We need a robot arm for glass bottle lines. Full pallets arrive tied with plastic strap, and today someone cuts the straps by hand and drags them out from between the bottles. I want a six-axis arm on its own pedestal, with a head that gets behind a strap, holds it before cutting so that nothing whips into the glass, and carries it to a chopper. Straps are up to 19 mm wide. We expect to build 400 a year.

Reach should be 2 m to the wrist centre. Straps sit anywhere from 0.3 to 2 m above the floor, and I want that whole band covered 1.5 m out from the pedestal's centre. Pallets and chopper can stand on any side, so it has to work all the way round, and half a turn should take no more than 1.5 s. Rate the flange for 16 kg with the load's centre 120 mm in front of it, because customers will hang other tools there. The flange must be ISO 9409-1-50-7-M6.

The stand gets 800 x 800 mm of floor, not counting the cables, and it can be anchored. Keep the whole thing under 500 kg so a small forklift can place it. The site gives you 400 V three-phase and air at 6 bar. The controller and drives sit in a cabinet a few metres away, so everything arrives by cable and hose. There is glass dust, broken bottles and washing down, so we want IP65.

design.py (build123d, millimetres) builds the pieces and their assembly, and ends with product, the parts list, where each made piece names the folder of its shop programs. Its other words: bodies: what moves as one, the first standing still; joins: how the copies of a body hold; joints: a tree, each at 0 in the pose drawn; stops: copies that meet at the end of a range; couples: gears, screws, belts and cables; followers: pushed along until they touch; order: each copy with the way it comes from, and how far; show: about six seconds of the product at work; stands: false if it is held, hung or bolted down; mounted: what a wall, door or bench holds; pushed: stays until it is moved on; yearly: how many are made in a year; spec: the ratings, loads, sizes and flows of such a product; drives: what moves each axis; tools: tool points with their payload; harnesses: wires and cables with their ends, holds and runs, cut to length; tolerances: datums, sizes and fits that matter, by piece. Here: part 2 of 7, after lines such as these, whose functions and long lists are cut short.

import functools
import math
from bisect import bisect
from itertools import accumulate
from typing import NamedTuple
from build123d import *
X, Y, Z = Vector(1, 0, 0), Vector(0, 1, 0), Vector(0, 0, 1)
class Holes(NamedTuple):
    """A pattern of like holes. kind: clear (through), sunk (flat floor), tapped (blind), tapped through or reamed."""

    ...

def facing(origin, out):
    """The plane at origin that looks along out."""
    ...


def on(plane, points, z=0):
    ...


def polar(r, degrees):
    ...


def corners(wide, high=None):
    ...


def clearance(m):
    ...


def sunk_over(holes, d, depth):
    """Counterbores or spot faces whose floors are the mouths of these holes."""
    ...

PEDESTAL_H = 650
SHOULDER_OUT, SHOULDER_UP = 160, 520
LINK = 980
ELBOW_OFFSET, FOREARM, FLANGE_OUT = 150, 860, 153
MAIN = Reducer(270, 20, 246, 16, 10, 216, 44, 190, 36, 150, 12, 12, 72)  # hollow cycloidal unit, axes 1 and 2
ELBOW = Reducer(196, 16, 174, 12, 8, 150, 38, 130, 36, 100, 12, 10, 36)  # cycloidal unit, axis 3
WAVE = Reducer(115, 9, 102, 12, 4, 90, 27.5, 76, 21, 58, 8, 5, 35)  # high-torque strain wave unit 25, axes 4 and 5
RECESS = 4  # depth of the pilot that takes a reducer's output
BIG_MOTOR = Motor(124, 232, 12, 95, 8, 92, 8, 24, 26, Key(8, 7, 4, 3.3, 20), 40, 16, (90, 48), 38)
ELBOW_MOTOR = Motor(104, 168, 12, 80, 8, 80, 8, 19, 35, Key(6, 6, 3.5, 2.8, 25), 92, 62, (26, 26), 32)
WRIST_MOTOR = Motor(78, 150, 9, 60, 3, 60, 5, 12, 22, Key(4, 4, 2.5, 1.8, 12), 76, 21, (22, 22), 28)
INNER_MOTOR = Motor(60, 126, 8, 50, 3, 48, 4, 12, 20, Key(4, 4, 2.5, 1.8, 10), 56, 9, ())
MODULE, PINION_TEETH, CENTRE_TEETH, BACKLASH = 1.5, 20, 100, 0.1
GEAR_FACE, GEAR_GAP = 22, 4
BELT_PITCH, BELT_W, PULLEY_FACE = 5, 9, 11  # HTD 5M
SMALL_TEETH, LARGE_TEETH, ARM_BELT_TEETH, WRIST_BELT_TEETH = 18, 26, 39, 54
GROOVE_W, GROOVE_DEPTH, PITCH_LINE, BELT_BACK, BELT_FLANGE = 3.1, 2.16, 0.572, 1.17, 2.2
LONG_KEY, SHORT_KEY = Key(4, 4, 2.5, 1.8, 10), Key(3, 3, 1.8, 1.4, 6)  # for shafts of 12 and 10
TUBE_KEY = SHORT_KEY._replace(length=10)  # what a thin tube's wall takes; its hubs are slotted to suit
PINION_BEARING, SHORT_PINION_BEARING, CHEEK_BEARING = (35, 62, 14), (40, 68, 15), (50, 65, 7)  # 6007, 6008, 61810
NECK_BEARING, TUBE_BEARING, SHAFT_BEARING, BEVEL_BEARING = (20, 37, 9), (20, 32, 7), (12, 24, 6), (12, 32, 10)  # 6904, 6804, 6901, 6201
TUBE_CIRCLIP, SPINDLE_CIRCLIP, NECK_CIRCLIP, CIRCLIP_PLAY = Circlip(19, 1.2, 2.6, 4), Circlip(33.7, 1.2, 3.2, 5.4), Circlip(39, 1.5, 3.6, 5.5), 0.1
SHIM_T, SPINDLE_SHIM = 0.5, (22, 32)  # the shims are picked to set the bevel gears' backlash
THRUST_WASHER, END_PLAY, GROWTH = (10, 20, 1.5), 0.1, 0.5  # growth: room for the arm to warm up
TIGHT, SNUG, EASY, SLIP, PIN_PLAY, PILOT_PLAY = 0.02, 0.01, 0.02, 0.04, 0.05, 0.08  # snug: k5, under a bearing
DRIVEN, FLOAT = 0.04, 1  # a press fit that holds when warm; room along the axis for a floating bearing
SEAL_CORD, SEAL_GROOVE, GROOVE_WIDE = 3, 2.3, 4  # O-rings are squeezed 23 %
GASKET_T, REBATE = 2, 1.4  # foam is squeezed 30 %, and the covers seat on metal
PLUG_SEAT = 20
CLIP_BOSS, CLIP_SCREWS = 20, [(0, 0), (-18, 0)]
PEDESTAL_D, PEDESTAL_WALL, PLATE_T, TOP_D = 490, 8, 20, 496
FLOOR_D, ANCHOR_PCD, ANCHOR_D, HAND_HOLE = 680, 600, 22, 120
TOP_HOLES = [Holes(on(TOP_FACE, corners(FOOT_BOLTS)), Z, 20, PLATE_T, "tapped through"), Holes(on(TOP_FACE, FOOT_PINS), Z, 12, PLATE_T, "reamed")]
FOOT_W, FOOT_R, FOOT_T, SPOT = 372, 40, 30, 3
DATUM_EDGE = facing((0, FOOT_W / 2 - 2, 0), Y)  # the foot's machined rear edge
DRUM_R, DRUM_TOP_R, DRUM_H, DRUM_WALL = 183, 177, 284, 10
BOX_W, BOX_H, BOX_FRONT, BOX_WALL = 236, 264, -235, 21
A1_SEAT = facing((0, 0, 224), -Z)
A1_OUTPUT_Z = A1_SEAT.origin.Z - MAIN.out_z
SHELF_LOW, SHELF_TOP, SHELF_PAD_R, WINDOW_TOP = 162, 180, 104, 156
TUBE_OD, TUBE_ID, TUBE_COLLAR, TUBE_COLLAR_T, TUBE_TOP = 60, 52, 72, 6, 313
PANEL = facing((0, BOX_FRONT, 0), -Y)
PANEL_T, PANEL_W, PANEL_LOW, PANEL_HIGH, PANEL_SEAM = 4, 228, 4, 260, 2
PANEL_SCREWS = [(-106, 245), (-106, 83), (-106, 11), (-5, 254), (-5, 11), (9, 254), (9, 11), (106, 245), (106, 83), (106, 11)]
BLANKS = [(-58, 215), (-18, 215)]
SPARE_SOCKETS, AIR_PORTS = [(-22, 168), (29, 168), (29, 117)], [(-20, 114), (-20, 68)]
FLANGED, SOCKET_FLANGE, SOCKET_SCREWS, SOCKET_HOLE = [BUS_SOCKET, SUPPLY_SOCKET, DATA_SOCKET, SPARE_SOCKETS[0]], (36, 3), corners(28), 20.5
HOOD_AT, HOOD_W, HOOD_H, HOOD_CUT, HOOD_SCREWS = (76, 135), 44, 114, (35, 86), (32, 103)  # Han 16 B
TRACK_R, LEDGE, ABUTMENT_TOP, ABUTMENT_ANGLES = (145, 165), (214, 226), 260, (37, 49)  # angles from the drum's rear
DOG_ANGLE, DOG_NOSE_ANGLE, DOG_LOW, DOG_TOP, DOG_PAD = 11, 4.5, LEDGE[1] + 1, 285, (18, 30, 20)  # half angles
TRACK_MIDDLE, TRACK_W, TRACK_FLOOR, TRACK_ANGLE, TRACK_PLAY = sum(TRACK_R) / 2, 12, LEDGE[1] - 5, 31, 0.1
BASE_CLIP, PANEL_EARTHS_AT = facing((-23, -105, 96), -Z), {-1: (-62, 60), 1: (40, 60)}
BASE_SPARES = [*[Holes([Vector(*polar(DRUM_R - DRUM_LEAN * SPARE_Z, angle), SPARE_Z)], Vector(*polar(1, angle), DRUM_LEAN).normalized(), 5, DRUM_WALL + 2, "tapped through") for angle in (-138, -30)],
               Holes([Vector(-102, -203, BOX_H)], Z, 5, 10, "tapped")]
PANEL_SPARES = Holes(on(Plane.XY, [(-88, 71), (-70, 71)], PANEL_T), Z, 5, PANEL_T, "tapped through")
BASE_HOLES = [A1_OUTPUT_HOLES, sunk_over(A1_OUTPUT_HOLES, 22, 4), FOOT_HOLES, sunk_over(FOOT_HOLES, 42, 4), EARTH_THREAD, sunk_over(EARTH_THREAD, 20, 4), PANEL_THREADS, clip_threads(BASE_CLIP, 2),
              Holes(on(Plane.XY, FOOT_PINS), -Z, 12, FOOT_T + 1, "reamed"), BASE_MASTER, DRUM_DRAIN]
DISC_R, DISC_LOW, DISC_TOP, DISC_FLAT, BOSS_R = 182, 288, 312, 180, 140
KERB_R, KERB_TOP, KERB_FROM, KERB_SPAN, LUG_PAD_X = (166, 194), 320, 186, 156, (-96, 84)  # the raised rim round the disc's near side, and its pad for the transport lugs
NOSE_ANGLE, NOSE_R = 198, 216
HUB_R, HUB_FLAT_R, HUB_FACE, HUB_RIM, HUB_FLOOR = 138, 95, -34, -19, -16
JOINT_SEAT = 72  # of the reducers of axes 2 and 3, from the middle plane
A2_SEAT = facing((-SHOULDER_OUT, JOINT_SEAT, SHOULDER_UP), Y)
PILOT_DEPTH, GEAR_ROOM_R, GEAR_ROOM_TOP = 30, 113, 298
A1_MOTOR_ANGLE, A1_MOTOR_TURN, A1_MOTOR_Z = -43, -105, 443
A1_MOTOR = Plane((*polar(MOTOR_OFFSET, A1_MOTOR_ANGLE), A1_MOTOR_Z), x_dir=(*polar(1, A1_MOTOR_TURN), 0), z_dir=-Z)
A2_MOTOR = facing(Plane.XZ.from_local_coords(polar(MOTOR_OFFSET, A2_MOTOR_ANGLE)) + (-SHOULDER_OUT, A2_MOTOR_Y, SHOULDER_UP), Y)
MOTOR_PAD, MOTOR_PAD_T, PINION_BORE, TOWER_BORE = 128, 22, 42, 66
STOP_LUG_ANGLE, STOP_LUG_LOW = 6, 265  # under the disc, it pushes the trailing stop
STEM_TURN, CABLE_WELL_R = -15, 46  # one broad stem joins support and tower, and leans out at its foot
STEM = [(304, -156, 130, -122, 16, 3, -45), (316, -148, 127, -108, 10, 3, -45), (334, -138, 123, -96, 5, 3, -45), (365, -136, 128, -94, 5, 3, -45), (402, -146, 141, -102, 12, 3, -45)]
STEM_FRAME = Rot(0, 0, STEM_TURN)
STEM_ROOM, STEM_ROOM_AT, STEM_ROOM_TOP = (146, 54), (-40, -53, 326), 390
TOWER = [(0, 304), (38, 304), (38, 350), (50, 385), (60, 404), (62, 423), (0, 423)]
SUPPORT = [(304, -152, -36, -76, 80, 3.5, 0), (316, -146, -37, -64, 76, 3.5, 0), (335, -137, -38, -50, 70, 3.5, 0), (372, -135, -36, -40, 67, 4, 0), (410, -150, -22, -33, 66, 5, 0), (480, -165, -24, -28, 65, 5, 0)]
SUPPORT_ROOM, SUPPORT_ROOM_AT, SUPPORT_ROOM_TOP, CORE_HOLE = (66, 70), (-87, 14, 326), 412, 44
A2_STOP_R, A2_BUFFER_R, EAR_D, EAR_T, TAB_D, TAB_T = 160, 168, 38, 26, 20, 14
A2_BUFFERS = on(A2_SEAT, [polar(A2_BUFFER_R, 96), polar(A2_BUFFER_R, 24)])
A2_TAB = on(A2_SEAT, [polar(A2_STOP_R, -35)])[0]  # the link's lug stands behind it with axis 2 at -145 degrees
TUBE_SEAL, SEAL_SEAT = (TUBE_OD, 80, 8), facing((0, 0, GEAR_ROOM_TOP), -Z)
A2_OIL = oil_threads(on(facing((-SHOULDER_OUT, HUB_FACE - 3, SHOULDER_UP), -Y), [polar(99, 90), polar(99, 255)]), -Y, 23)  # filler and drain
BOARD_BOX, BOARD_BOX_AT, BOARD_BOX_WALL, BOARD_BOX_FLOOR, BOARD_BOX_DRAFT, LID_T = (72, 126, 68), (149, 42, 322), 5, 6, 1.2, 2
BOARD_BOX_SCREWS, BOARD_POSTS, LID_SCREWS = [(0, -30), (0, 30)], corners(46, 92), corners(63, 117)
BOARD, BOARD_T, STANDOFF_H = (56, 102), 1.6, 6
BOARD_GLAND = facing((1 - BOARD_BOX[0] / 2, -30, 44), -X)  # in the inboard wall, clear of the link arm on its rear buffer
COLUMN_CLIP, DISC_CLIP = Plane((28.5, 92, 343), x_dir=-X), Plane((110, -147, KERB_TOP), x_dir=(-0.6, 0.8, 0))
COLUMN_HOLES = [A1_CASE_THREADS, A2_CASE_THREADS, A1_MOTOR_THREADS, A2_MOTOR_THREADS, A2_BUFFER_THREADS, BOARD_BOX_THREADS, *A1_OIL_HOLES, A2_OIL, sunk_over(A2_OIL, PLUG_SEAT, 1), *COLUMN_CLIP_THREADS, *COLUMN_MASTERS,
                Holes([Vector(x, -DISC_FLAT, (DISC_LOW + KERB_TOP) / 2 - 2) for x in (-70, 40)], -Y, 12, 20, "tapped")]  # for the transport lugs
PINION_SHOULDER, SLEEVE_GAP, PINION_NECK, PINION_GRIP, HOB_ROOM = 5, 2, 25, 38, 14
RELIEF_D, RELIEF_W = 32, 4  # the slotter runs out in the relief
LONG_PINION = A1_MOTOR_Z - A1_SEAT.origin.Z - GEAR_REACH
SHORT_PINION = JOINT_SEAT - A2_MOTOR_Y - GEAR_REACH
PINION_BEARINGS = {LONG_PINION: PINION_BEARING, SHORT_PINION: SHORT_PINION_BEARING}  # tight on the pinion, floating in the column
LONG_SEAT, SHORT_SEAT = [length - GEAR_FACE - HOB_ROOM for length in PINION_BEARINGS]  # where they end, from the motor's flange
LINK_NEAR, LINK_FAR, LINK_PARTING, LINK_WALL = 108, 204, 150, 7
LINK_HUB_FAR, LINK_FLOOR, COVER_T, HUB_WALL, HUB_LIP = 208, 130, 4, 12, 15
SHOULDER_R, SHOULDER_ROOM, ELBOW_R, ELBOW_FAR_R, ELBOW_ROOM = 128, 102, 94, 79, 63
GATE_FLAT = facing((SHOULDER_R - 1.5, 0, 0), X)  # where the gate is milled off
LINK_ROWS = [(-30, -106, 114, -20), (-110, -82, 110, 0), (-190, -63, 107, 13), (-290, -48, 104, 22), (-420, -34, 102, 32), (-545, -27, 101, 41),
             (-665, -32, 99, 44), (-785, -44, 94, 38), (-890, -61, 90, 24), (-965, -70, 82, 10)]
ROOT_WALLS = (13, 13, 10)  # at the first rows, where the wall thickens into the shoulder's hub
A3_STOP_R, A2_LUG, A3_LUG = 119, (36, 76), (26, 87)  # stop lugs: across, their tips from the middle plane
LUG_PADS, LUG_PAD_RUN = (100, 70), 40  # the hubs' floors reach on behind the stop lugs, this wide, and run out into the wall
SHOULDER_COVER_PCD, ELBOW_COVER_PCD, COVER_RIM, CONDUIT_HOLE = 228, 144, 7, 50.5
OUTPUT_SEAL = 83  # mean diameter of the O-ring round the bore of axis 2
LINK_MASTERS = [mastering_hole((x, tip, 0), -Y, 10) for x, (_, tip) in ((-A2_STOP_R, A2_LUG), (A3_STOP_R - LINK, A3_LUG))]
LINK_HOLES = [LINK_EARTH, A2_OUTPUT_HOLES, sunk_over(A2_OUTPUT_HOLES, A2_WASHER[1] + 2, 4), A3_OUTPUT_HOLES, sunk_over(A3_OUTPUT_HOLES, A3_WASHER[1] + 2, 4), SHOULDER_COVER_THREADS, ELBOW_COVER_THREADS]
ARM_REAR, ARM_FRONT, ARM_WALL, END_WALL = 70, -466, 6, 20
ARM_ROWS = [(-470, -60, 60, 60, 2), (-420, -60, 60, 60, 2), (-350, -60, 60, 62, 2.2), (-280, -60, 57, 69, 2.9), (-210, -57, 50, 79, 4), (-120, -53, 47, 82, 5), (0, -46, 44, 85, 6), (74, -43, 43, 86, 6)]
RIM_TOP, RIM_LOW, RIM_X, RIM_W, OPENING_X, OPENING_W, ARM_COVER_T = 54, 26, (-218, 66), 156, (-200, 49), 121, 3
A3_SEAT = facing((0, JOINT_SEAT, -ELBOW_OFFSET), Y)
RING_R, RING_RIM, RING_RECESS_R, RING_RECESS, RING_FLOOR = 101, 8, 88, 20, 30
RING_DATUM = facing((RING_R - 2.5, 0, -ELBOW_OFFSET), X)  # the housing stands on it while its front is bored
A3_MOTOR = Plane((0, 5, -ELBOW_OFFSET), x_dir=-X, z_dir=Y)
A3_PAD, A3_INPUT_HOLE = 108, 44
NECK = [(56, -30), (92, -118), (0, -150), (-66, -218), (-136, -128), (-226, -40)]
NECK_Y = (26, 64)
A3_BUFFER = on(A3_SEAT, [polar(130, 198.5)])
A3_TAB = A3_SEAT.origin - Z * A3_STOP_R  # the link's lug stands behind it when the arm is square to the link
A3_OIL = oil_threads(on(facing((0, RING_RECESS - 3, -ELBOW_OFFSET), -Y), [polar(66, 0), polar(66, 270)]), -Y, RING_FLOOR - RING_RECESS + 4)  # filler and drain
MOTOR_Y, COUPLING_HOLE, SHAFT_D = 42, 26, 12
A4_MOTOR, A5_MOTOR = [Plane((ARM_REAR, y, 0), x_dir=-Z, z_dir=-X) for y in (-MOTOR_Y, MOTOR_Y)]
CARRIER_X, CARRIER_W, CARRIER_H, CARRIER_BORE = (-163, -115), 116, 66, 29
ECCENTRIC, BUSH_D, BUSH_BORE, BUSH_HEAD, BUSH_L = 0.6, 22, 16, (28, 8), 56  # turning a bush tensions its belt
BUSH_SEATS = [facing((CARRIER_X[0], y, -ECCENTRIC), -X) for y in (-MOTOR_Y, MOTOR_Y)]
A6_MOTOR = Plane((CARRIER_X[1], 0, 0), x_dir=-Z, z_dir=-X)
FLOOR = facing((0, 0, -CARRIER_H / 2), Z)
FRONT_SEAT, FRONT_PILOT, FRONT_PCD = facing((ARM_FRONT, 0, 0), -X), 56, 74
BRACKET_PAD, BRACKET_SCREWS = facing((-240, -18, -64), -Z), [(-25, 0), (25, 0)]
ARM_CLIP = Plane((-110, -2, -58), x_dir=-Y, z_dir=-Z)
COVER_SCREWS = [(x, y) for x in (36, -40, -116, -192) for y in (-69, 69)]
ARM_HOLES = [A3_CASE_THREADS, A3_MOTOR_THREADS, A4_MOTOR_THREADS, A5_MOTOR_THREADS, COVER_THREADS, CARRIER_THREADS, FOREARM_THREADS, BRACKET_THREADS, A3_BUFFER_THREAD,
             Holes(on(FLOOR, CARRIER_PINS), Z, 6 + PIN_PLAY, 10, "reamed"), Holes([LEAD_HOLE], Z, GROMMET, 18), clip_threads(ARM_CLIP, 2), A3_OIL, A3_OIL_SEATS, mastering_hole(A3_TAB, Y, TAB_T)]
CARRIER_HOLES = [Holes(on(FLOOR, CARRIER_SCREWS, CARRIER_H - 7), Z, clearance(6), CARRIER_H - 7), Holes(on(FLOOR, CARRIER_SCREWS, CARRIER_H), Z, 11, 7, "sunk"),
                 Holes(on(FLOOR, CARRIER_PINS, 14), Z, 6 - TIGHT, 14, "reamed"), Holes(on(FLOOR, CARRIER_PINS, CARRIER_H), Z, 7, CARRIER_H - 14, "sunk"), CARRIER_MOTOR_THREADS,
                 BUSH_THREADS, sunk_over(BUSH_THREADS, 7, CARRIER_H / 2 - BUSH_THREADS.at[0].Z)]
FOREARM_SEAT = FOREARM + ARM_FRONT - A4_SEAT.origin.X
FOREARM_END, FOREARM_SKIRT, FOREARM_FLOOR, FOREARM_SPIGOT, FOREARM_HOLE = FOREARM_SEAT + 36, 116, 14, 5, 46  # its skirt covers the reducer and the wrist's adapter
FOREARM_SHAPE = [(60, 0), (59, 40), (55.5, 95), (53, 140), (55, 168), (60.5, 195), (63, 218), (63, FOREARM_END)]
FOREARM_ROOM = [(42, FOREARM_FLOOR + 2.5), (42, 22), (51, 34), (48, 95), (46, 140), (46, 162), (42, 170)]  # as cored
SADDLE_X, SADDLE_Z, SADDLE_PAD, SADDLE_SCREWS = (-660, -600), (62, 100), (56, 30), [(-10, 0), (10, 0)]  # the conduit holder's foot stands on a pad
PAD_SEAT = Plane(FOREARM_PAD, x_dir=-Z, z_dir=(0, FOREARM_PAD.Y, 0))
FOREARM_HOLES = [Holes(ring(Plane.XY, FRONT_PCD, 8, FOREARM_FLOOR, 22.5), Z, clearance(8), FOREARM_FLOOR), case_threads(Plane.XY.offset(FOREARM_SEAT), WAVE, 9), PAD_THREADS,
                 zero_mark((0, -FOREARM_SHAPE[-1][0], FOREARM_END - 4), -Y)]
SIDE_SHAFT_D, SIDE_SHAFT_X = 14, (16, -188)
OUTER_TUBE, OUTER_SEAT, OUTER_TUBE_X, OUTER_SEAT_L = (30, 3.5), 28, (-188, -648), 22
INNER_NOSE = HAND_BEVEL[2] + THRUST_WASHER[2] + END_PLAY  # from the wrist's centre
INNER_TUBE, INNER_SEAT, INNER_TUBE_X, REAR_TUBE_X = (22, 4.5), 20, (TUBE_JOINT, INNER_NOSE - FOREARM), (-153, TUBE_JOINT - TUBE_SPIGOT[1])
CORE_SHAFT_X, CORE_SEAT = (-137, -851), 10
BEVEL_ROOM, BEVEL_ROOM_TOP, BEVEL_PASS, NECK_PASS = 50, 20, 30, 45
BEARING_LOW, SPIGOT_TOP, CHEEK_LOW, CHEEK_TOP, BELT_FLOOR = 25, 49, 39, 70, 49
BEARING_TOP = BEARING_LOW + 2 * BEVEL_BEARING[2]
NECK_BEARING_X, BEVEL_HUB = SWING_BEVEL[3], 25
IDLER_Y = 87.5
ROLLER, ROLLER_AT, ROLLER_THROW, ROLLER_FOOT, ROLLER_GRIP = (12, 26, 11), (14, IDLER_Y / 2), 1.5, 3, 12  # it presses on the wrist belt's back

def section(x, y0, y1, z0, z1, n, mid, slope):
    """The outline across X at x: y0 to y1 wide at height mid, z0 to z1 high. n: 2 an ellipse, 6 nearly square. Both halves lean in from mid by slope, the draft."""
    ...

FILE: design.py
def even(rows, count):
    """Rows at even steps, on curves that pass through the given ones and never overshoot them."""
    steps = [abs(b[0] - a[0]) for a, b in zip(rows, rows[1:])]
    rates = [[(v - u) / h for u, v in zip(a, b)] for a, b, h in zip(rows, rows[1:], steps)]
    slopes = [rates[0], *([2 * p * q / (p + q) if p * q > 0 else 0 for p, q in zip(a, b)] for a, b in zip(rates, rates[1:])), rates[-1]]
    out = []
    for i in range(count):
        s, k = i * sum(steps) / (count - 1), 0
        while k < len(steps) - 1 and s > steps[k]:
            s, k = s - steps[k], k + 1
        t, h = s / steps[k], steps[k]
        out.append([(1 + 2 * t) * (1 - t) ** 2 * a + t * (1 - t) ** 2 * h * p + t * t * (3 - 2 * t) * b + t * t * (t - 1) * h * q for a, b, p, q in zip(rows[k], rows[k + 1], slopes[k], slopes[k + 1])])
    return out


def body(rows, at, count=14, draft=1.5):
    """A smooth solid along the plane's X through rows (x, y0, y1, z0, z1, n, mid), with draft along its Z."""
    return Solid.make_loft([at * section(*r, math.tan(math.radians(draft))) for r in even(rows, count)])


def symmetric(rows, wall=0):
    return [(x, low + wall, high - wall, wall - half, half - wall, n, 0) for x, low, high, half, n in rows]


# ---- Features ----
def outline(points, plane=Plane.XY, r=0):
    """A face through these corners, rounded by r, or each by a third number of its own."""
    face = Face(Wire.make_polygon([p[:2] for p in points]))
    for p in points:
        if radius := p[2] if len(p) > 2 else r:
            face = face.fillet_2d(radius, [face.vertices().sort_by_distance((*p[:2], 0))[0]])
    return plane * (face if face.normal_at().Z > 0 else -face)


def turn(points, plane=Plane.XY, mode=Mode.ADD):
    """Revolves the profile (radius, height) about the plane's normal."""
    half = Plane(plane.origin, x_dir=plane.x_dir, z_dir=-plane.y_dir)
    revolve(outline(points, half), Axis(plane.origin, plane.z_dir), mode=mode)


def bore(plane, d, depth, lead=0.5, above=0):
    """A seat that goes into the plane, with a lead-in."""
    turn([(0, above), *([(d / 2 + lead, above)] if above else []), (d / 2 + lead, 0), *([(d / 2, -lead)] if lead else []), (d / 2, -depth), (0, -depth)], plane, Mode.SUBTRACT)


def rounded_box(wide, high, r, plane):
    return outline(corners(wide, high), plane, r)


def disc(d, plane):
    return plane * Face(Wire.make_circle(d / 2))


def clip_boss(seat):
    """The face under a clamp's two screws."""
    reach = -CLIP_SCREWS[1][0]
    return rounded_box(CLIP_BOSS + reach, CLIP_BOSS, 9, seat.shift_origin(seat.origin - seat.x_dir * reach / 2))


class Gasket(NamedTuple):
    """A foam frame round an opening. It lies in a rebate of the face that the cover seats on."""

    opening: Face
    width: float
    face: Plane

    @property
    def rim(self):
        return Face(self.opening.outer_wire().offset_2d(self.width))

    @property
    def floor(self):
        return self.face.offset(-REBATE)


def rebate(seal):
    extrude(seal.floor * seal.rim, REBATE, seal.face.z_dir, mode=Mode.SUBTRACT)


def gasket(seal):
    with BuildPart() as frame:
        extrude(seal.rim, GASKET_T, Z)
        extrude(seal.opening, GASKET_T, Z, mode=Mode.SUBTRACT)
    return frame.part


def drill(patterns, pointed=False):
    """Cuts hole patterns. A blind thread's tap drill goes three pitches deeper. pointed: they end in the drill's point."""
    tools = []
    for h in patterns:
        for p in h.at:
            way = Plane(p, z_dir=-h.out)
            hole = Solid.make_cylinder(h.d / 2, h.depth, way)
            hole = hole.fuse(Solid.make_cone(h.d / 2, 0, 0.3 * h.d, way.offset(h.depth))) if pointed else hole
            tools.append(hole.fuse(Solid.make_cylinder((h.d - h.pitch) / 2, h.depth + 3 * h.pitch, way)) if h.kind == "tapped" else hole)
    add(tools, mode=Mode.SUBTRACT)


def key_plane(radius, middle, key):
    """The floor of a key slot on +x of a shaft along z."""
    return Plane((radius - key.sunk, 0, middle), x_dir=Z, z_dir=X)


def key_slot(radius, middle, key):
    with Locations(key_plane(radius, middle, key)):
        add(key_solid(key.length, key.width, key.height + 1), mode=Mode.SUBTRACT)


def key_solid(length, width, height):
    with BuildPart() as key:
        with BuildSketch():
            SlotOverall(length, width)
        extrude(amount=height)
    return key.part


def keyway(bore_d, low, high, key):
    half, reach = key.width / 2, bore_d / 2 + key.way
    extrude(outline([(0, -half), (reach, -half), (reach, half), (0, half)], Plane.XY.offset(low)), high - low, mode=Mode.SUBTRACT)


def spindle_seat(plane):
    """For two bearings between two shims and under a circlip; the spindle's gear passes the step that they stand on."""
    bore(plane, BEVEL_BEARING[1] + EASY, plane.origin.Z - BEARING_LOW + SHIM_T)
    bore(plane, BEVEL_PASS, plane.origin.Z, 0)
    extrude(disc(SPINDLE_CIRCLIP.groove, plane.offset(BEARING_TOP + SHIM_T - plane.origin.Z)), SPINDLE_CIRCLIP.t + CIRCLIP_PLAY, mode=Mode.SUBTRACT)


def sector(radii, low, high, start, span, mode=Mode.ADD):
    """A piece of a ring about z."""
    (a, b), plane = radii, Plane.XZ.rotated((0, 0, start))
    revolve(outline([(a, low), (b, low), (b, high), (a, high)], plane), Axis.Z, span, mode=mode)


def flank(teeth, backlash):
    """Half a tooth of a spur gear: (radius, angle from its middle), from root to tip."""
    pitch_r = MODULE * teeth / 2
    base_r = pitch_r * math.cos(math.radians(20))
    involute = lambda r: math.tan(a := math.acos(min(base_r / r, 1))) - a
    root, tip = pitch_r - 1.25 * MODULE, pitch_r + MODULE
    start = max(base_r, root)
    radii = [root] * (start > root) + [start + (tip - start) * k / 3 for k in range(4)]
    return [(r, (math.pi * MODULE / 2 - backlash) / (2 * pitch_r) + involute(pitch_r) - involute(r)) for r in radii]


def toothed(half, teeth):
    whole = [(r, -a) for r, a in half] + half[::-1]
    return [polar(r, 360 * k / teeth + math.degrees(a)) for k in range(teeth) for r, a in whole]


def spur(teeth, z):
    return outline(toothed(flank(teeth, BACKLASH), teeth), Plane.XY.offset(z))


def pitch_radius(teeth):
    return teeth * BELT_PITCH / (2 * math.pi)


def belt_legs(wheels):
    """The straights and wraps of a belt that runs clockwise over wheels (x, y, pitch radius); a roller on its back has a negative radius."""
    pairs = list(zip(wheels, wheels[1:] + wheels[:1]))
    normals = [math.atan2(v - y, u - x) + math.acos((r - q) / math.hypot(u - x, v - y)) for (x, y, r), (u, v, q) in pairs]
    legs = []
    for (a, b), normal, onward in zip(pairs, normals, normals[1:] + normals[:1]):
        wrap = (math.copysign(1, b[2]) * (normal - onward)) % (2 * math.pi)
        legs += [(math.sqrt(math.dist(a[:2], b[:2]) ** 2 - (a[2] - b[2]) ** 2), a, normal, False), (abs(b[2]) * wrap, b, normal, True)]
    return legs


def belt_point(wheels, s, h=0):
    """The point s along a belt from where it leaves its first pulley, and h outside its pitch line."""
    legs = belt_legs(wheels)
    s %= sum(leg[0] for leg in legs)
    for length, (x, y, r), normal, wrapped in legs:
        if s <= length:
            turned, along = (normal - s / r, 0) if wrapped else (normal, s)
            return x + (r + h) * math.cos(turned) + along * math.sin(turned), y + (r + h) * math.sin(turned) - along * math.cos(turned)
        s -= length


ARM_WHEELS = [(0, 0, pitch_radius(LARGE_TEETH)), (MOTOR_Y, 0, pitch_radius(SMALL_TEETH))]
WRIST_WHEELS = [(0, 0, pitch_radius(SMALL_TEETH)), (IDLER_Y, 0, pitch_radius(SMALL_TEETH)), (ROLLER_AT[1], -ROLLER_AT[0], -ROLLER[1] / 2 - BELT_BACK)]


def belt_phases():
    """Where a tooth of the arm's belts lies on the large and on the small pulley, in degrees."""
    large, small = [belt_point(ARM_WHEELS, (k + 0.5) * BELT_PITCH) for k in (ARM_BELT_TEETH - 3, 11)]
    return math.degrees(math.atan2(large[1], large[0])), math.degrees(math.atan2(small[1], small[0] - MOTOR_Y))


def grooves(teeth, low, start=0):
    """Cuts the HTD 5M grooves of a pulley."""
    with Locations((0, 0, low)), PolarLocations(pitch_radius(teeth) - PITCH_LINE, teeth, start):
        add(key_solid(2 * GROOVE_DEPTH, GROOVE_W, PULLEY_FACE), mode=Mode.SUBTRACT)


class Bent(NamedTuple):
    """Sheet with one square bend. The web lies on z = 0; the leg is drawn as if it began at y = 0, and rises along the span."""

    web: Face
    leg: Face
    span: tuple
    t: float
    radius: float


def fold(sheet):
    line = Axis((0, 0, sheet.t + sheet.radius), X)
    extrude(sheet.web, sheet.t, Z)
    revolve(outline([(sheet.span[0], 0), (sheet.span[1], 0), (sheet.span[1], sheet.t), (sheet.span[0], sheet.t)], Plane.XZ), Axis(line.position, -X), 90)
    extrude(sheet.leg.rotate(line, -90), sheet.t, Y)


def pierced(face, holes):
    """A flat face with round holes (d, points)."""
    return face.cut(*[disc(d, Plane((x, y, 0))) for d, points in holes for x, y in points]).faces()[0]


# ---- Pedestal: a welded steel drum ----
def floor_plate_flat():
    return pierced(disc(FLOOR_D, Plane.XY), [(ANCHOR_D, [polar(ANCHOR_PCD / 2, 45 * k) for k in range(8)]), (HAND_HOLE, [(0, 0)])])


def make_floor_plate():
    with BuildPart() as plate:
        extrude(floor_plate_flat(), PLATE_T)
    return plate.part


def make_pedestal_tube():
    with BuildPart() as tube:
        with BuildSketch():
            Circle(PEDESTAL_D / 2)
            Circle(PEDESTAL_D / 2 - PEDESTAL_WALL, mode=Mode.SUBTRACT)
        extrude(amount=PEDESTAL_H - 2 * PLATE_T)
    return tube.part


def top_plate_flat():
    return pierced(disc(TOP_D, Plane.XY), [(HAND_HOLE, [(0, 0)])])


def make_top_plate():
    with BuildPart() as plate:
        extrude(top_plate_flat(), PLATE_T)
        drill(TOP_HOLES)
    return plate.part


# ---- Base ----
PANEL_SEAL = Gasket(rounded_box(BOX_W - 2 * BOX_WALL, BOX_H - 2 * BOX_WALL, 10, Plane.XY), 4.5, PANEL.shift_origin((0, BOX_FRONT, BOX_H / 2)))
PANEL_EARTHS = {side: Holes(on(Plane.XY, [at]), -Z, 4, PANEL_T, "tapped through") for side, at in PANEL_EARTHS_AT.items()}


@functools.cache
def base_skin():
    with BuildPart() as skin:
        turn([(0, 0), (DRUM_R, 0), (DRUM_TOP_R, DRUM_H, 3), (0, DRUM_H)])
        extrude(rounded_box(FOOT_W, FOOT_W, FOOT_R, Plane.XY), FOOT_T, taper=2)
        extrude(rounded_box(BOX_W, 130, 8, Plane((0, BOX_FRONT + 55, 0))), BOX_H, taper=1.1)  # connector box
    return skin.part


@functools.cache
def base_room():
    """The rooms under and over the shelf that carries axis 1, and the connector box."""
    inside, top = DRUM_R - DRUM_WALL - 1, DRUM_TOP_R - DRUM_WALL
    with BuildPart() as room:
        turn([(0, -30), (inside, -30), (inside - 3, SHELF_LOW, 10), (TUBE_ID / 2 - 3, SHELF_LOW, 12), (TUBE_ID / 2 - 3, A1_OUTPUT_Z + RECESS + 3), (SHELF_PAD_R, A1_OUTPUT_Z + RECESS + 3),
              (SHELF_PAD_R + 6, SHELF_TOP, 6), (top, SHELF_TOP, 8), (top, DRUM_H + 30), (0, DRUM_H + 30)])
        with BuildPart(mode=Mode.ADD):
            extrude(PANEL_SEAL.face.offset(30) * PANEL_SEAL.opening, 150, Y)
            turn([(0, WINDOW_TOP), (DRUM_R - 3, WINDOW_TOP), (DRUM_TOP_R, DRUM_H), (0, DRUM_H)], mode=Mode.SUBTRACT)
        extrude(clip_boss(BASE_CLIP), BASE_CLIP.origin.Z - SHELF_LOW - 2, taper=-2, mode=Mode.SUBTRACT)
        track, (near, far) = (TRACK_R[0], top + 2), ABUTMENT_ANGLES
        sector(track, *LEDGE, 90 - far, 2 * far, Mode.SUBTRACT)
        for start in (90 - far, 90 + near):
            sector(track, LEDGE[1], ABUTMENT_TOP, start, far - near, Mode.SUBTRACT)
    return room.part


def make_base():
    with BuildPart() as base:
        add(base_skin())
        add(base_room(), mode=Mode.SUBTRACT)
        for plane in (PANEL, DATUM_EDGE):
            split(bisect_by=plane, keep=Keep.BOTTOM)
        pad = Plane.XY.offset(A1_OUTPUT_Z + RECESS)
        extrude(disc(2 * SHELF_PAD_R + 10, pad), 5, mode=Mode.SUBTRACT)
        bore(pad, MAIN.out_d, RECESS)
        bore(Plane.XY.offset(A1_OUTPUT_Z), TUBE_COLLAR, TUBE_COLLAR_T)
        bore(Plane.XY.offset(A1_OUTPUT_Z), TUBE_ID, A1_OUTPUT_Z - SHELF_LOW + 1, 0)
        with BuildSketch(Plane.XY.offset(TRACK_FLOOR)):
            SlotArc(Edge.make_three_point_arc(*[polar(TRACK_MIDDLE, 90 + side * TRACK_ANGLE) for side in (-1, 0, 1)]), TRACK_W)
        extrude(amount=LEDGE[1] - TRACK_FLOOR, mode=Mode.SUBTRACT)
        rebate(PANEL_SEAL)
        drill(BASE_HOLES + BASE_SPARES)
    return base.part


def dog_outline(half, z, wide=TRACK_R[1] - TRACK_R[0]):
    """The trailing stop lies about +y."""
    a, b, turns = TRACK_MIDDLE - wide / 2, TRACK_MIDDLE + wide / 2, (90 - half, 90, 90 + half)
    inner, outer = [[(*polar(r, angle), z) for angle in turns] for r in (a, b)]
    return Face(Wire([Edge.make_three_point_arc(*outer), Edge.make_line(outer[2], inner[2]), Edge.make_three_point_arc(*inner[::-1]), Edge.make_line(inner[0], outer[0])]))


def make_trailing_stop():
    """The column's lug takes it along by its nose, so that axis 1 goes more than a turn."""
    with BuildPart() as dog:
        extrude(dog_outline(DOG_ANGLE, TRACK_FLOOR, TRACK_W - TRACK_PLAY), ABUTMENT_TOP - TRACK_FLOOR, Z)
        extrude(dog_outline(DOG_ANGLE, DOG_LOW), ABUTMENT_TOP - DOG_LOW, Z)
        extrude(dog_outline(DOG_NOSE_ANGLE, ABUTMENT_TOP), DOG_TOP - ABUTMENT_TOP, Z)
    return dog.part


def make_panel_gasket():
    return gasket(PANEL_SEAL)


def cable_tube_profile():
    top, r, inner = TUBE_TOP - A1_OUTPUT_Z + TUBE_COLLAR_T, TUBE_OD / 2, TUBE_ID / 2
    collar, step = (TUBE_COLLAR - 2 * PILOT_PLAY) / 2, TUBE_COLLAR / 2 - GROOVE_WIDE
    return [(inner + 0.5, 0), (collar - 0.5, 0), (collar, 0.5), (collar, TUBE_COLLAR_T - SEAL_GROOVE), (step, TUBE_COLLAR_T - SEAL_GROOVE), (step, TUBE_COLLAR_T), (r, TUBE_COLLAR_T),
            (r, top - 1), (r - 0.5, top), (inner + 2, top), (inner, top - 3), (inner, 0.5)]


def make_cable_tube():
    with BuildPart() as tube:  # keeps the oil of axis 1 from the cables; the reducer holds its collar down through an O-ring
        turn(cable_tube_profile())
    return tube.part


def on_panel(side, places):
    return [p for p in places if side * (p[0] - PANEL_SEAM) > 0]


def flange_threads(places):
    return Holes(on(Plane.XY, [(x + u, y + v) for x, y in places for u, v in SOCKET_SCREWS], PANEL_T), Z, 3, PANEL_T, "tapped through")


def panel_ports(side):
    ports = on_panel(side, [*BLANKS, *SPARE_SOCKETS[1:], *AIR_PORTS])
    return [Holes(on(Plane.XY, ports, PANEL_T), Z, 20, PANEL_T, "tapped through", 1.5), flange_threads(on_panel(side, FLANGED)), PANEL_EARTHS[side], *[PANEL_SPARES] * (side < 0)]


def panel_flat(side):
    seam, edge = PANEL_SEAM + side * 0.25, side * PANEL_W / 2
    face = outline([(seam, PANEL_LOW, 0), (edge, PANEL_LOW, 5), (edge, PANEL_HIGH, 5), (seam, PANEL_HIGH, 0)])
    face = pierced(face, [(clearance(5), on_panel(side, PANEL_SCREWS)), (SOCKET_HOLE, on_panel(side, FLANGED))])
    if side > 0:  # Han 16 B
        face = pierced(face - rounded_box(*HOOD_CUT, 3, Plane((*HOOD_AT, 0))), [(clearance(4), [(HOOD_AT[0] + x, HOOD_AT[1] + y) for x, y in corners(*HOOD_SCREWS)])])
    return face


def panel(side):
    with BuildPart() as plate:
        extrude(panel_flat(side), PANEL_T)
        drill(panel_ports(side))
    return plate.part


def make_media_panel():
    return panel(-1)


def make_motor_panel():
    return panel(1)


# ---- Rotating column ----
def ear(at, seat, d, t):
    """It stands out from the hub round a reducer's seat."""
    toward = (seat.origin - at).normalized()
    with Locations(Plane(at + toward * 18, x_dir=toward, z_dir=-Y)):
        add(key_solid(d + 36, d, t))


@functools.cache
def column_skin():
    hub = facing((-SHOULDER_OUT, 0, SHOULDER_UP), Y)
    with BuildPart() as skin:
        turn([(0, A1_SEAT.origin.Z), (BOSS_R, A1_SEAT.origin.Z), (BOSS_R + 2, DISC_LOW, 6), (DISC_R, DISC_LOW, 3), (DISC_R - 1, DISC_TOP, 5), (0, DISC_TOP)])
        (inner, outer), (left, right) = KERB_R, LUG_PAD_X
        kerb = [(inner - 8, DISC_TOP - 2), (inner - 8, DISC_LOW), (outer, DISC_LOW, 3), (outer - 1, KERB_TOP, 5), (inner + 2, KERB_TOP, 6)]
        revolve(outline(kerb, Plane.XZ.rotated((0, 0, KERB_FROM))), Axis.Z, KERB_SPAN)
        nose = [(*polar(DISC_R - 6, NOSE_ANGLE - 14), 0), (*polar(NOSE_R + 4, NOSE_ANGLE), 14), (*polar(outer - 6, NOSE_ANGLE + 22), 0)]
        extrude(outline(nose, Plane.XY.offset(DISC_LOW + 4)), KERB_TOP - DISC_LOW - 10)
        extrude(outline([(left, -DISC_FLAT - 4, 0), (right, -DISC_FLAT - 4, 0), (right, -156, 0), (left, -150, 0)], Plane.XY.offset(DISC_LOW + 1.5)), KERB_TOP - DISC_LOW - 4)
        split(bisect_by=facing((0, -DISC_FLAT, 0), Y))
        with BuildPart(mode=Mode.ADD):
            add(STEM_FRAME * body(STEM, Plane((0, 0, 0), x_dir=Z, z_dir=Y), 10))
            add(tube(0, 2 * CABLE_WELL_R, DISC_LOW, A1_MOTOR_Z), mode=Mode.SUBTRACT)
        turn([(0, HUB_FACE), (HUB_FLAT_R, HUB_FACE, 40), (HUB_R - 1.5, HUB_RIM, 7), (HUB_R, JOINT_SEAT), (0, JOINT_SEAT)], hub)
        add(body(SUPPORT, Plane((0, 0, 0), x_dir=Z, z_dir=Y), 10))
        extrude(rounded_box(MOTOR_PAD, MOTOR_PAD, 14, A2_MOTOR), 50)
        turn(TOWER, Plane((A1_MOTOR.origin.X, A1_MOTOR.origin.Y, 0)))
        extrude(rounded_box(MOTOR_PAD, MOTOR_PAD, 14, A1_MOTOR), MOTOR_PAD_T)
        for at in A2_BUFFERS:
            ear(at, A2_SEAT, EAR_D, EAR_T)
        ear(A2_TAB, A2_SEAT, TAB_D, TAB_T)
        lug = [polar(r, side * STOP_LUG_ANGLE) for r, side in ((BOSS_R - 4, -1), (TRACK_R[1], -1), (TRACK_R[1], 1), (BOSS_R - 4, 1))]
        extrude(outline(lug, Plane.XY.offset(DISC_LOW + 1), 2), DISC_LOW + 1 - STOP_LUG_LOW, -Z, taper=2)
        extrude([disc(PLUG_SEAT + 6, facing(plug - Y, Y)) for plug in A2_OIL.at], 12)
        extrude(rounded_box(44, 90, 10, facing(BOARD_BOX_AT, -Z)), 14)
        extrude(clip_boss(COLUMN_CLIP), DISC_TOP - COLUMN_CLIP.origin.Z - 2)
    return skin.part


def gear_room(seat, deep, boss=None):
    """The cored room behind a main reducer."""
    stock = MAIN.pilot / 2 - 3
    with BuildPart() as room:
        turn([(0, 30), (stock, 30), (stock, -PILOT_DEPTH), (GEAR_ROOM_R, -PILOT_DEPTH - 4), (GEAR_ROOM_R, -deep, 5), (0, -deep)], seat)
        if boss:  # round the short pinion's bearing
            extrude(disc(SHORT_PINION_BEARING[1] + 14, boss), SHORT_SEAT + 6, mode=Mode.SUBTRACT)
    return room.part


def tower_room():
    """Cored wider than the long pinion's bearing, with a funnel to its seat."""
    wide, stock, mouth = TOWER_BORE / 2, PINION_BEARING[1] / 2 - 2.5, LONG_SEAT - PINION_BEARING[2]
    with BuildPart() as room:
        turn([(0, -10), (wide, -10), (wide, mouth - 7), (stock, mouth + 4), (stock, A1_MOTOR_Z - GEAR_ROOM_TOP + 6), (0, A1_MOTOR_Z - GEAR_ROOM_TOP + 6)], A1_MOTOR)
    return room.part


def support_room():
    """Support and stem are hollow; their core leaves by the cables' well and a hole in the far wall."""
    floor = Plane(SUPPORT_ROOM_AT)
    with BuildPart() as room:
        extrude(rounded_box(*SUPPORT_ROOM, 18, floor), SUPPORT_ROOM_TOP - floor.origin.Z)
        extrude(STEM_FRAME * rounded_box(*STEM_ROOM, 24, Plane(STEM_ROOM_AT)), STEM_ROOM_TOP - floor.origin.Z)
        extrude(disc(2 * HUB_R - 12, A2_SEAT), -120, mode=Mode.SUBTRACT)
        extrude(disc(CORE_HOLE, facing(floor.origin + Z * (CORE_HOLE / 2 + 8), Y)), 70)
    return room.part


@functools.cache
def column_rooms():
    return [gear_room(A1_SEAT, GEAR_ROOM_TOP - A1_SEAT.origin.Z), gear_room(A2_SEAT, JOINT_SEAT - HUB_FLOOR, A2_MOTOR), support_room(), tower_room()]


def back_of(seat):
    return Plane(seat.origin, x_dir=seat.x_dir, z_dir=-seat.z_dir)

def make_column():
    with BuildPart() as column:
        add(column_skin())
        add(column_rooms(), mode=Mode.SUBTRACT)
        for seat in (A1_SEAT, A2_SEAT):
            bore(seat, MAIN.pilot, PILOT_DEPTH + 3, 1)
        for motor in (A1_MOTOR, A2_MOTOR):
            bore(back_of(motor), BIG_MOTOR.pilot, BIG_MOTOR.spigot + 1, 1)
        bore(back_of(A1_MOTOR), PINION_BEARING[1] + EASY, LONG_SEAT + FLOAT, 0)
        bore(back_of(A2_MOTOR).offset(-BIG_MOTOR.spigot - 1), SHORT_PINION_BEARING[1] + EASY, SHORT_SEAT + FLOAT - BIG_MOTOR.spigot - 1, 1)
        bore(back_of(A2_MOTOR), PINION_BORE, SHORT_SEAT + 7, 0)
        bore(SEAL_SEAT, TUBE_SEAL[1], TUBE_SEAL[2])
        bore(SEAL_SEAT, TUBE_OD + 4, DISC_TOP - GEAR_ROOM_TOP + 6, 0)
        drill(COLUMN_HOLES)
    return column.part


def pinion_profile(length):
    """Along z from the motor's flange: sleeve, the bearing's seat, the hob's run-out and the gear blank."""
    (journal, _, wide), neck, tip = PINION_BEARINGS[length], PINION_NECK / 2, MODULE * (PINION_TEETH + 2) / 2
    sleeve, seat, teeth, floor = (journal + PINION_SHOULDER) / 2, (journal + SNUG) / 2, length - GEAR_FACE, BIG_MOTOR.stub
    end = teeth - HOB_ROOM
    stem = [(sleeve, end - wide), (seat, end - wide), (seat, end - 0.5), (seat - 0.5, end), (neck, end), (neck, teeth)]
    return [(BIG_MOTOR.shaft / 2 + 0.5, SLEEVE_GAP), (sleeve - 0.5, SLEEVE_GAP), (sleeve, SLEEVE_GAP + 0.5), *stem, (tip, teeth), (tip, length), (5.5, length),
            (5.5, floor + PINION_GRIP - 6), (clearance(6) / 2, floor + PINION_GRIP - 6), (clearance(6) / 2, floor),
            (RELIEF_D / 2, floor), (RELIEF_D / 2, floor - RELIEF_W), (BIG_MOTOR.shaft / 2, floor - RELIEF_W), (BIG_MOTOR.shaft / 2, SLEEVE_GAP + 0.5)]


def pinion(length):
    with BuildPart() as gear:
        turn(pinion_profile(length))
        with BuildPart(mode=Mode.SUBTRACT):
            extrude(disc(MODULE * (PINION_TEETH + 4), Plane.XY.offset(length - GEAR_FACE)), GEAR_FACE)
            extrude(spur(PINION_TEETH, length - GEAR_FACE), GEAR_FACE, mode=Mode.SUBTRACT)
        keyway(BIG_MOTOR.shaft, 0, BIG_MOTOR.stub - RELIEF_W, BIG_MOTOR.key)
    return gear.part


def make_long_pinion():
    return pinion(LONG_PINION)


def make_short_pinion():
    return pinion(SHORT_PINION)


# ---- Resolver box on the column ----
LID_THREADS = Holes(on(Plane.XY, LID_SCREWS, BOARD_BOX[2]), Z, 3, 8, "tapped")
BOARD_BOX_FLOOR_HOLES = [Holes(on(Plane.XY, BOARD_BOX_SCREWS, BOARD_BOX_FLOOR), Z, clearance(5), BOARD_BOX_FLOOR), Holes(on(Plane.XY, BOARD_POSTS, BOARD_BOX_FLOOR), Z, 3, BOARD_BOX_FLOOR, "tapped through")]
BOARD_BOX_SEATS, BOARD_GLAND_THREAD = [sunk_over(holes, 10, 1) for holes in BOARD_BOX_FLOOR_HOLES], Holes([BOARD_GLAND.origin], BOARD_GLAND.z_dir, 32, BOARD_BOX_WALL + 2, "tapped through", 1.5)
BOARD_GLAND_SEAT = sunk_over(BOARD_GLAND_THREAD, 42, 1.5)


def board_box_pocket(z):
    wide, long = [v / 2 - BOARD_BOX_WALL for v in BOARD_BOX[:2]]
    quarter = [(wide, long - 8, 7), (wide - 8, long, 7)]
    return outline([(i * x, j * y, r) for i, j in ((1, 1), (-1, 1), (-1, -1), (1, -1)) for x, y, r in quarter[:: i * j]], Plane.XY.offset(z))


LID_SEAL = Gasket(board_box_pocket(0), 3.2, Plane.XY.offset(BOARD_BOX[2]))


def board_box_skin():
    with BuildPart() as skin:
        extrude(rounded_box(*BOARD_BOX[:2], 4, LID_SEAL.face), -BOARD_BOX[2], taper=BOARD_BOX_DRAFT)
    return skin.part


def board_box_room():
    with BuildPart() as room:
        extrude(board_box_pocket(BOARD_BOX[2]), BOARD_BOX_FLOOR + 1 - BOARD_BOX[2], taper=BOARD_BOX_DRAFT)
        fillet(room.edges().group_by(Axis.Z)[0], 3)
    return room.part


def make_resolver_box():
    with BuildPart() as box:
        add(board_box_skin())
        add(board_box_room(), mode=Mode.SUBTRACT)
        rebate(LID_SEAL)
        drill([LID_THREADS, *BOARD_BOX_FLOOR_HOLES, *BOARD_BOX_SEATS, BOARD_GLAND_THREAD, BOARD_GLAND_SEAT])
    return box.part


def make_lid_gasket():
    return gasket(LID_SEAL)


def resolver_lid_flat():
    return pierced(rounded_box(*BOARD_BOX[:2], 4, Plane.XY), [(clearance(3), LID_SCREWS)])


def make_resolver_lid():
    with BuildPart() as lid:
        extrude(resolver_lid_flat(), LID_T)
    return lid.part


def make_resolver_board():
    with BuildPart() as board:
        extrude(pierced(outline(corners(*BOARD)), [(3.2, BOARD_POSTS)]), BOARD_T)
    return board.part


# ---- Link arm ----
SHOULDER_SEAL, ELBOW_SEAL = [Gasket(disc(2 * mouth + 1, Plane.XY), 4, facing((x, LINK_HUB_FAR, 0), Y)) for x, mouth in ((0, SHOULDER_ROOM), (-LINK, ELBOW_ROOM))]
OUTPUT_FACE = facing((0, LINK_NEAR, 0), -Y)


def link_section(x, front, rear, crease, wall):
    """A flat near face, a broad facet to the front edge, and draft from the parting."""
    near, far, mid = LINK_NEAR + wall, LINK_FAR - wall, LINK_PARTING
    front, rear, r = front + wall, rear - wall, 3.5 if wall else 7
    points = [(near, crease + wall / 4, 30), (mid - 9 + wall / 2, front + 0.3, r), (mid, front, 0), (mid + 24 - wall / 2, front + 0.7, r), (far, front + 36 - wall / 2, r),
              (far, rear - 36 + wall / 2, r), (mid + 16 - wall / 2, rear - 0.5, r), (mid, rear, 0), (near, rear - 1.2, r)]
    return outline(points, Plane.YZ.offset(x)).outer_wire()


def link_beam(wall, root=()):
    walls = [*root, *[wall] * (len(LINK_ROWS) - len(root))]
    return Solid.make_loft([link_section(*row) for row in even([(*row, t) for row, t in zip(LINK_ROWS, walls)], 12)])


@functools.cache
def link_skin():
    near = LINK_NEAR - RECESS
    with BuildPart() as skin:
        add(link_beam(0))
        for x, r, far_r in ((0, SHOULDER_R, SHOULDER_R - 4), (-LINK, ELBOW_R, ELBOW_FAR_R)):
            turn([(0, near), (r - 1.2, near), (r, LINK_PARTING), (far_r, LINK_HUB_FAR), (0, LINK_HUB_FAR)], facing((x, 0, 0), Y))
        for x, (d, tip) in ((-A2_STOP_R, A2_LUG), (A3_STOP_R - LINK, A3_LUG)):
            turn([(0, tip), (d / 2, tip, 3), (d / 2 + 1, near, 8), (d / 2 + 6, near + 10), (d / 2 + 8, near + 30), (0, near + 30)], facing((x, 0, 0), Y))
        for angle in (12, 42):  # ribs behind the elbow's lug
            way = Plane.XZ.from_local_coords(polar(1, angle))
            levels = ((A3_LUG[1] + 4, 10, 3), (LINK_NEAR + 2, 66, 4.5), (LINK_NEAR + 22, 68, 5.5))
            loft([outline([(0, -w), (reach, -w), (reach, w), (0, w)], Plane((A3_STOP_R - LINK, y, 0), x_dir=way, z_dir=Y)) for y, reach, w in levels], ruled=True)
    return skin.part


@functools.cache
def link_room():
    with BuildPart() as room:
        add(link_beam(LINK_WALL, ROOT_WALLS))
        extrude(disc(2 * SHOULDER_R + 4, facing((0, LINK_FLOOR + 1, 0), -Y)), 40, mode=Mode.SUBTRACT)
        extrude(disc(2 * ELBOW_R + 4, facing((-LINK, LINK_FLOOR + 1, 0), -Y)), 40, mode=Mode.SUBTRACT)
        for x, d in zip((-A2_STOP_R, A3_STOP_R - LINK), LUG_PADS):
            turn([(0, LINK_NEAR), (d / 2 + LUG_PAD_RUN, LINK_NEAR), (d / 2, LINK_FLOOR + 1), (0, LINK_FLOOR + 1)], facing((x, 0, 0), Y), Mode.SUBTRACT)
        for x, r, far_r, mouth in ((0, SHOULDER_R, SHOULDER_R - 4, SHOULDER_ROOM), (-LINK, ELBOW_R, ELBOW_FAR_R, ELBOW_ROOM)):
            lip = LINK_HUB_FAR - HUB_LIP
            turn([(0, LINK_FLOOR), (r - HUB_WALL, LINK_FLOOR, 12), (r - HUB_WALL, LINK_PARTING), ((r + 2 * far_r) / 3 - HUB_WALL, lip - 8), (mouth, lip), (mouth + 1, LINK_HUB_FAR + 40), (0, LINK_HUB_FAR + 40)], facing((x, 0, 0), Y))
    return room.part


def make_link_arm():
    with BuildPart() as link:
        add(link_skin())
        add(link_room(), mode=Mode.SUBTRACT)
        split(bisect_by=GATE_FLAT, keep=Keep.BOTTOM)
        for x, unit in ((0, MAIN), (-LINK, ELBOW)):
            bore(facing((x, LINK_NEAR - RECESS, 0), -Y), unit.out_d, RECESS)
        turn([(x + OUTPUT_SEAL / 2, y - SEAL_GROOVE / 2) for x, y in corners(GROOVE_WIDE, SEAL_GROOVE)], OUTPUT_FACE, Mode.SUBTRACT)
        rebate(SHOULDER_SEAL)
        rebate(ELBOW_SEAL)
        drill(LINK_HOLES)
        drill(LINK_MASTERS, pointed=True)
    return link.part


def make_shoulder_gasket():
    return gasket(SHOULDER_SEAL)


def make_elbow_gasket():
    return gasket(ELBOW_SEAL)


def link_cover_flat(pcd):
    return pierced(disc(pcd + 2 * COVER_RIM, Plane.XY), [(clearance(5), [polar(pcd / 2, 60 * k) for k in range(6)]), (CONDUIT_HOLE, [(0, 0)])])


def make_shoulder_cover():
    with BuildPart() as cover:
        extrude(link_cover_flat(SHOULDER_COVER_PCD), COVER_T)
    return cover.part


def make_elbow_cover():
    with BuildPart() as cover:
        extrude(link_cover_flat(ELBOW_COVER_PCD), COVER_T)
    return cover.part


# ---- Arm housing ----
def between(x_range, wide, r, z):
    return rounded_box(x_range[1] - x_range[0], wide, r, Plane((sum(x_range) / 2, 0, z)))


ARM_SEAL = Gasket(between(OPENING_X, OPENING_W, 10, 0), 3.5, Plane.XY.offset(RIM_TOP))


@functools.cache
def arm_skin():
    """With the stock that its two ends are faced from."""
    with BuildPart() as skin:
        add(body(symmetric(ARM_ROWS), Plane.XZ))
        extrude(between(RIM_X, RIM_W, 14, RIM_LOW), RIM_TOP - RIM_LOW)
        turn([(0, RING_RECESS), (RING_RECESS_R - 4, RING_RECESS, 4), (RING_RECESS_R, RING_RIM, 2), (RING_R - 2, RING_RIM, 5), (RING_R, JOINT_SEAT), (0, JOINT_SEAT)], facing((0, 0, -ELBOW_OFFSET), Y))
        extrude(outline(NECK, Plane.XZ.offset(-NECK_Y[1]), 20), NECK_Y[1] - NECK_Y[0])
        extrude(rounded_box(A3_PAD, A3_PAD, 12, A3_MOTOR), 18)
        extrude(disc(EAR_D, facing(A3_BUFFER[0], -Y)), 14)
        ear(A3_TAB, A3_SEAT, TAB_D, TAB_T)
        extrude(rounded_box(76, 26, 8, BRACKET_PAD), -16)
        extrude(clip_boss(ARM_CLIP), -10)
        extrude([disc(PLUG_SEAT + 8, facing(plug - Y, Y)) for plug in A3_OIL.at], 6)
    return skin.part


@functools.cache
def arm_rooms():
    """The trough for the wrist's drive, and the room behind the elbow's reducer."""
    with BuildPart() as trough:
        add(body(symmetric(ARM_ROWS, ARM_WALL), Plane.XZ))
        split(bisect_by=Plane.YZ.offset(ARM_REAR - END_WALL), keep=Keep.BOTTOM)
        split(bisect_by=Plane.YZ.offset(ARM_FRONT + END_WALL))
        extrude(between((RIM_X[0], RIM_X[1]), RIM_W + 10, 14, RIM_LOW + 6), 40, mode=Mode.SUBTRACT)  # the rim
        extrude(between(OPENING_X, OPENING_W, 10, 10), RIM_TOP + 20)
        extrude(between(CARRIER_X, 70, 8, FLOOR.origin.Z), -30, mode=Mode.SUBTRACT)  # pad under the carrier
        extrude(rounded_box(76, 26, 8, BRACKET_PAD), -18, mode=Mode.SUBTRACT)
        extrude(clip_boss(ARM_CLIP), -18, mode=Mode.SUBTRACT)
    with BuildPart() as gear:
        turn([(0, 30), (ELBOW.pilot / 2 - 3, 30), (ELBOW.pilot / 2 - 3, RING_FLOOR - JOINT_SEAT), (0, RING_FLOOR - JOINT_SEAT)], A3_SEAT)
    return [trough.part, gear.part]


def make_arm_housing():
    with BuildPart() as housing:
        add(arm_skin())
        add(arm_rooms(), mode=Mode.SUBTRACT)
        extrude(rounded_box(130, 190, 0, A4_MOTOR.shift_origin((ARM_REAR, 0, 0))), -20, mode=Mode.SUBTRACT)
        for plane in (FRONT_SEAT, RING_DATUM):
            split(bisect_by=plane, keep=Keep.BOTTOM)
        bore(A3_SEAT, ELBOW.pilot, JOINT_SEAT - RING_FLOOR, 1)
        bore(back_of(A3_MOTOR), ELBOW_MOTOR.pilot, ELBOW_MOTOR.spigot + 1, 1)
        bore(back_of(A3_MOTOR), A3_INPUT_HOLE, RING_FLOOR, 0)
        for motor in (A4_MOTOR, A5_MOTOR):
            bore(back_of(motor), WRIST_MOTOR.pilot, WRIST_MOTOR.spigot + 1)
            bore(back_of(motor), COUPLING_HOLE, END_WALL + 1, 0)
        bore(FRONT_SEAT, FRONT_PILOT, END_WALL + 1)
        rebate(ARM_SEAL)
        drill(ARM_HOLES)
    return housing.part


def make_arm_gasket():
    return gasket(ARM_SEAL)


def arm_cover_flat():
    return pierced(between(RIM_X, RIM_W, 14, 0), [(clearance(6), COVER_SCREWS)])


def make_arm_cover():
    with BuildPart() as cover:
        extrude(arm_cover_flat(), ARM_COVER_T)
    return cover.part


def make_drive_carrier():
    """Carries the motor of axis 6 and the bearings of the belt stages."""
    with BuildPart() as carrier:
        with Locations((sum(CARRIER_X) / 2, 0, 0)):
            Box(CARRIER_X[1] - CARRIER_X[0], CARRIER_W, CARRIER_H)
        bore(back_of(A6_MOTOR), INNER_MOTOR.pilot, INNER_MOTOR.spigot + 1)
        bore(back_of(A6_MOTOR), CARRIER_BORE, CARRIER_X[1] - CARRIER_X[0], 0)
        bore(facing((CARRIER_X[0], 0, 0), -X), TUBE_BEARING[1] + EASY, TUBE_BEARING[2] + FLOAT)
        for seat in BUSH_SEATS:
            bore(seat, BUSH_HEAD[0] + 1, BUSH_HEAD[1], 0)
            bore(seat, BUSH_D, CARRIER_X[1] - CARRIER_X[0], 0)
        drill(CARRIER_HOLES)
    return carrier.part


BUSH_R, BUSH_MOUTH = (BUSH_D - EASY) / 2, Plane((ECCENTRIC, 0, 0))
BUSH_PROFILE = [(0, -BUSH_L), (BUSH_R - 1, -BUSH_L), (BUSH_R, 1 - BUSH_L), (BUSH_R, -BUSH_HEAD[1]), (BUSH_HEAD[0] / 2, -BUSH_HEAD[1]), (BUSH_HEAD[0] / 2, 0), (0, 0)]
BUSH_TOMMY = Holes([Vector(BUSH_R, 0, 4 - BUSH_L)], X, 3, 5)


def make_eccentric_bush():
    """Holds a connecting shaft's bearing off its own axis. A pin in its tail turns it, and a set screw locks it."""
    with BuildPart() as bush:
        turn(BUSH_PROFILE)
        bore(BUSH_MOUTH, SHAFT_BEARING[1] - TIGHT, SHAFT_BEARING[2])
        bore(BUSH_MOUTH, SHAFT_BEARING[1] - 3, SHAFT_BEARING[2] + 0.5, 0)
        bore(BUSH_MOUTH, BUSH_BORE, BUSH_L, 0)
        drill([BUSH_TOMMY])
    return bush.part


def forearm_profile():
    """What the lathe leaves: the spigot, and from the skirt inward the reducer's seat, its pilot and the floor for the screws."""
    pilot, hole, room, rim = FRONT_PILOT / 2 - 0.01, FOREARM_HOLE / 2, WAVE.pilot / 2, FOREARM_SHAPE[-1][0] + 3
    return [(hole, -FOREARM_SPIGOT), (pilot - 0.5, -FOREARM_SPIGOT), (pilot, 0.5 - FOREARM_SPIGOT), (pilot, 0), (rim, 0), (rim, FOREARM_END),
            (FOREARM_SKIRT / 2, FOREARM_END), (FOREARM_SKIRT / 2, FOREARM_SEAT), (room + 0.5, FOREARM_SEAT), (room, FOREARM_SEAT - 0.5), (room, FOREARM_FLOOR), (hole, FOREARM_FLOOR)]


@functools.cache
def forearm_skin():
    (rear, _), (front, _) = FOREARM_SHAPE[0], FOREARM_SHAPE[-1]
    with BuildPart() as skin:
        with BuildSketch(Plane.XZ):
            with BuildLine():
                Spline(FOREARM_SHAPE)
                Polyline((front, FOREARM_END), (0, FOREARM_END), (0, 0), (rear, 0))
            make_face()
        revolve(axis=Axis.Z)
        extrude(rounded_box(*SADDLE_PAD, 8, PAD_SEAT), -18, taper=-8)
    return skin.part


def forearm_room():
    with BuildPart() as room:
        turn([(0, FOREARM_ROOM[0][1]), *FOREARM_ROOM, (0, FOREARM_ROOM[-1][1])])
    return room.part


def make_forearm_tube():
    with BuildPart() as tube:
        add(forearm_skin())
        turn([(0, -FOREARM_SPIGOT), (FRONT_PILOT / 2, -FOREARM_SPIGOT), (FRONT_PILOT / 2, 0), (0, 0)])
        turn(forearm_profile(), mode=Mode.INTERSECT)
        add(forearm_room(), mode=Mode.SUBTRACT)
        drill(FOREARM_HOLES[:-1])
        drill(FOREARM_HOLES[-1:], pointed=True)
    return tube.part


# ---- Shafts and pulleys of the wrist's drive, each along z toward the wrist ----
def seated_end(seats, d, inner):
    """One end of a bar or tube: its lead-in, and seats (diameter, how far from the end it reaches). A skimmed step is a ramp."""
    end = seats[0][0] if seats else d
    points = [(inner / 2, 0), (end / 2 - 0.5, 0), (end / 2, 0.5)]
    for (a, reach), (b, _) in zip(seats, [*seats[1:], (d, 0)]):
        points += [(a / 2, reach), (b / 2, reach + (b - a < 0.5))]
    return points


def stepped(length, d, first, last, inner=0):
    return [*seated_end(first, d, inner), *[(r, length - z) for r, z in seated_end(last, d, inner)[::-1]]]


class Shaft(NamedTuple):
    profile: list
    keys: list  # radius, middle and key of each key slot


SIDE_SHAFT_L, OUTER_TUBE_L, INNER_TUBE_L, REAR_TUBE_L, CORE_SHAFT_L = [a - b for a, b in (SIDE_SHAFT_X, OUTER_TUBE_X, INNER_TUBE_X, REAR_TUBE_X, CORE_SHAFT_X)]
PULLEY_SEAT_L, BEVEL_SEAT_L, INNER_BORE = CARRIER_X[0] - SIDE_SHAFT_X[1], NECK_BEARING_X - INNER_NOSE, INNER_TUBE[0] - 2 * INNER_TUBE[1]
SIDE_SHAFT = Shaft(stepped(SIDE_SHAFT_L, SIDE_SHAFT_D, [(SHAFT_D - SLIP, 16)], [(SHAFT_D - SLIP, PULLEY_SEAT_L), (SHAFT_D + SNUG, PULLEY_SEAT_L + SHAFT_BEARING[2])]),
                   [(SHAFT_D / 2, 8, LONG_KEY), (SHAFT_D / 2, SIDE_SHAFT_L - 10.5, LONG_KEY)])
OUTER_SHAFT = Shaft(stepped(OUTER_TUBE_L, OUTER_TUBE[0], [(OUTER_SEAT - SLIP, OUTER_SEAT_L)], [(OUTER_SEAT - SLIP, OUTER_SEAT_L + GROWTH)], OUTER_TUBE[0] - 2 * OUTER_TUBE[1]),
                    [(OUTER_SEAT / 2, 12, TUBE_KEY), (OUTER_SEAT / 2, OUTER_TUBE_L - 12, TUBE_KEY)])
INNER_SHAFT = Shaft(stepped(INNER_TUBE_L, INNER_TUBE[0], [], [(INNER_SEAT - SLIP, BEVEL_SEAT_L), (INNER_SEAT + SNUG, BEVEL_SEAT_L + NECK_BEARING[2])], INNER_BORE), [(INNER_SEAT / 2, INNER_TUBE_L - 7, TUBE_KEY)])
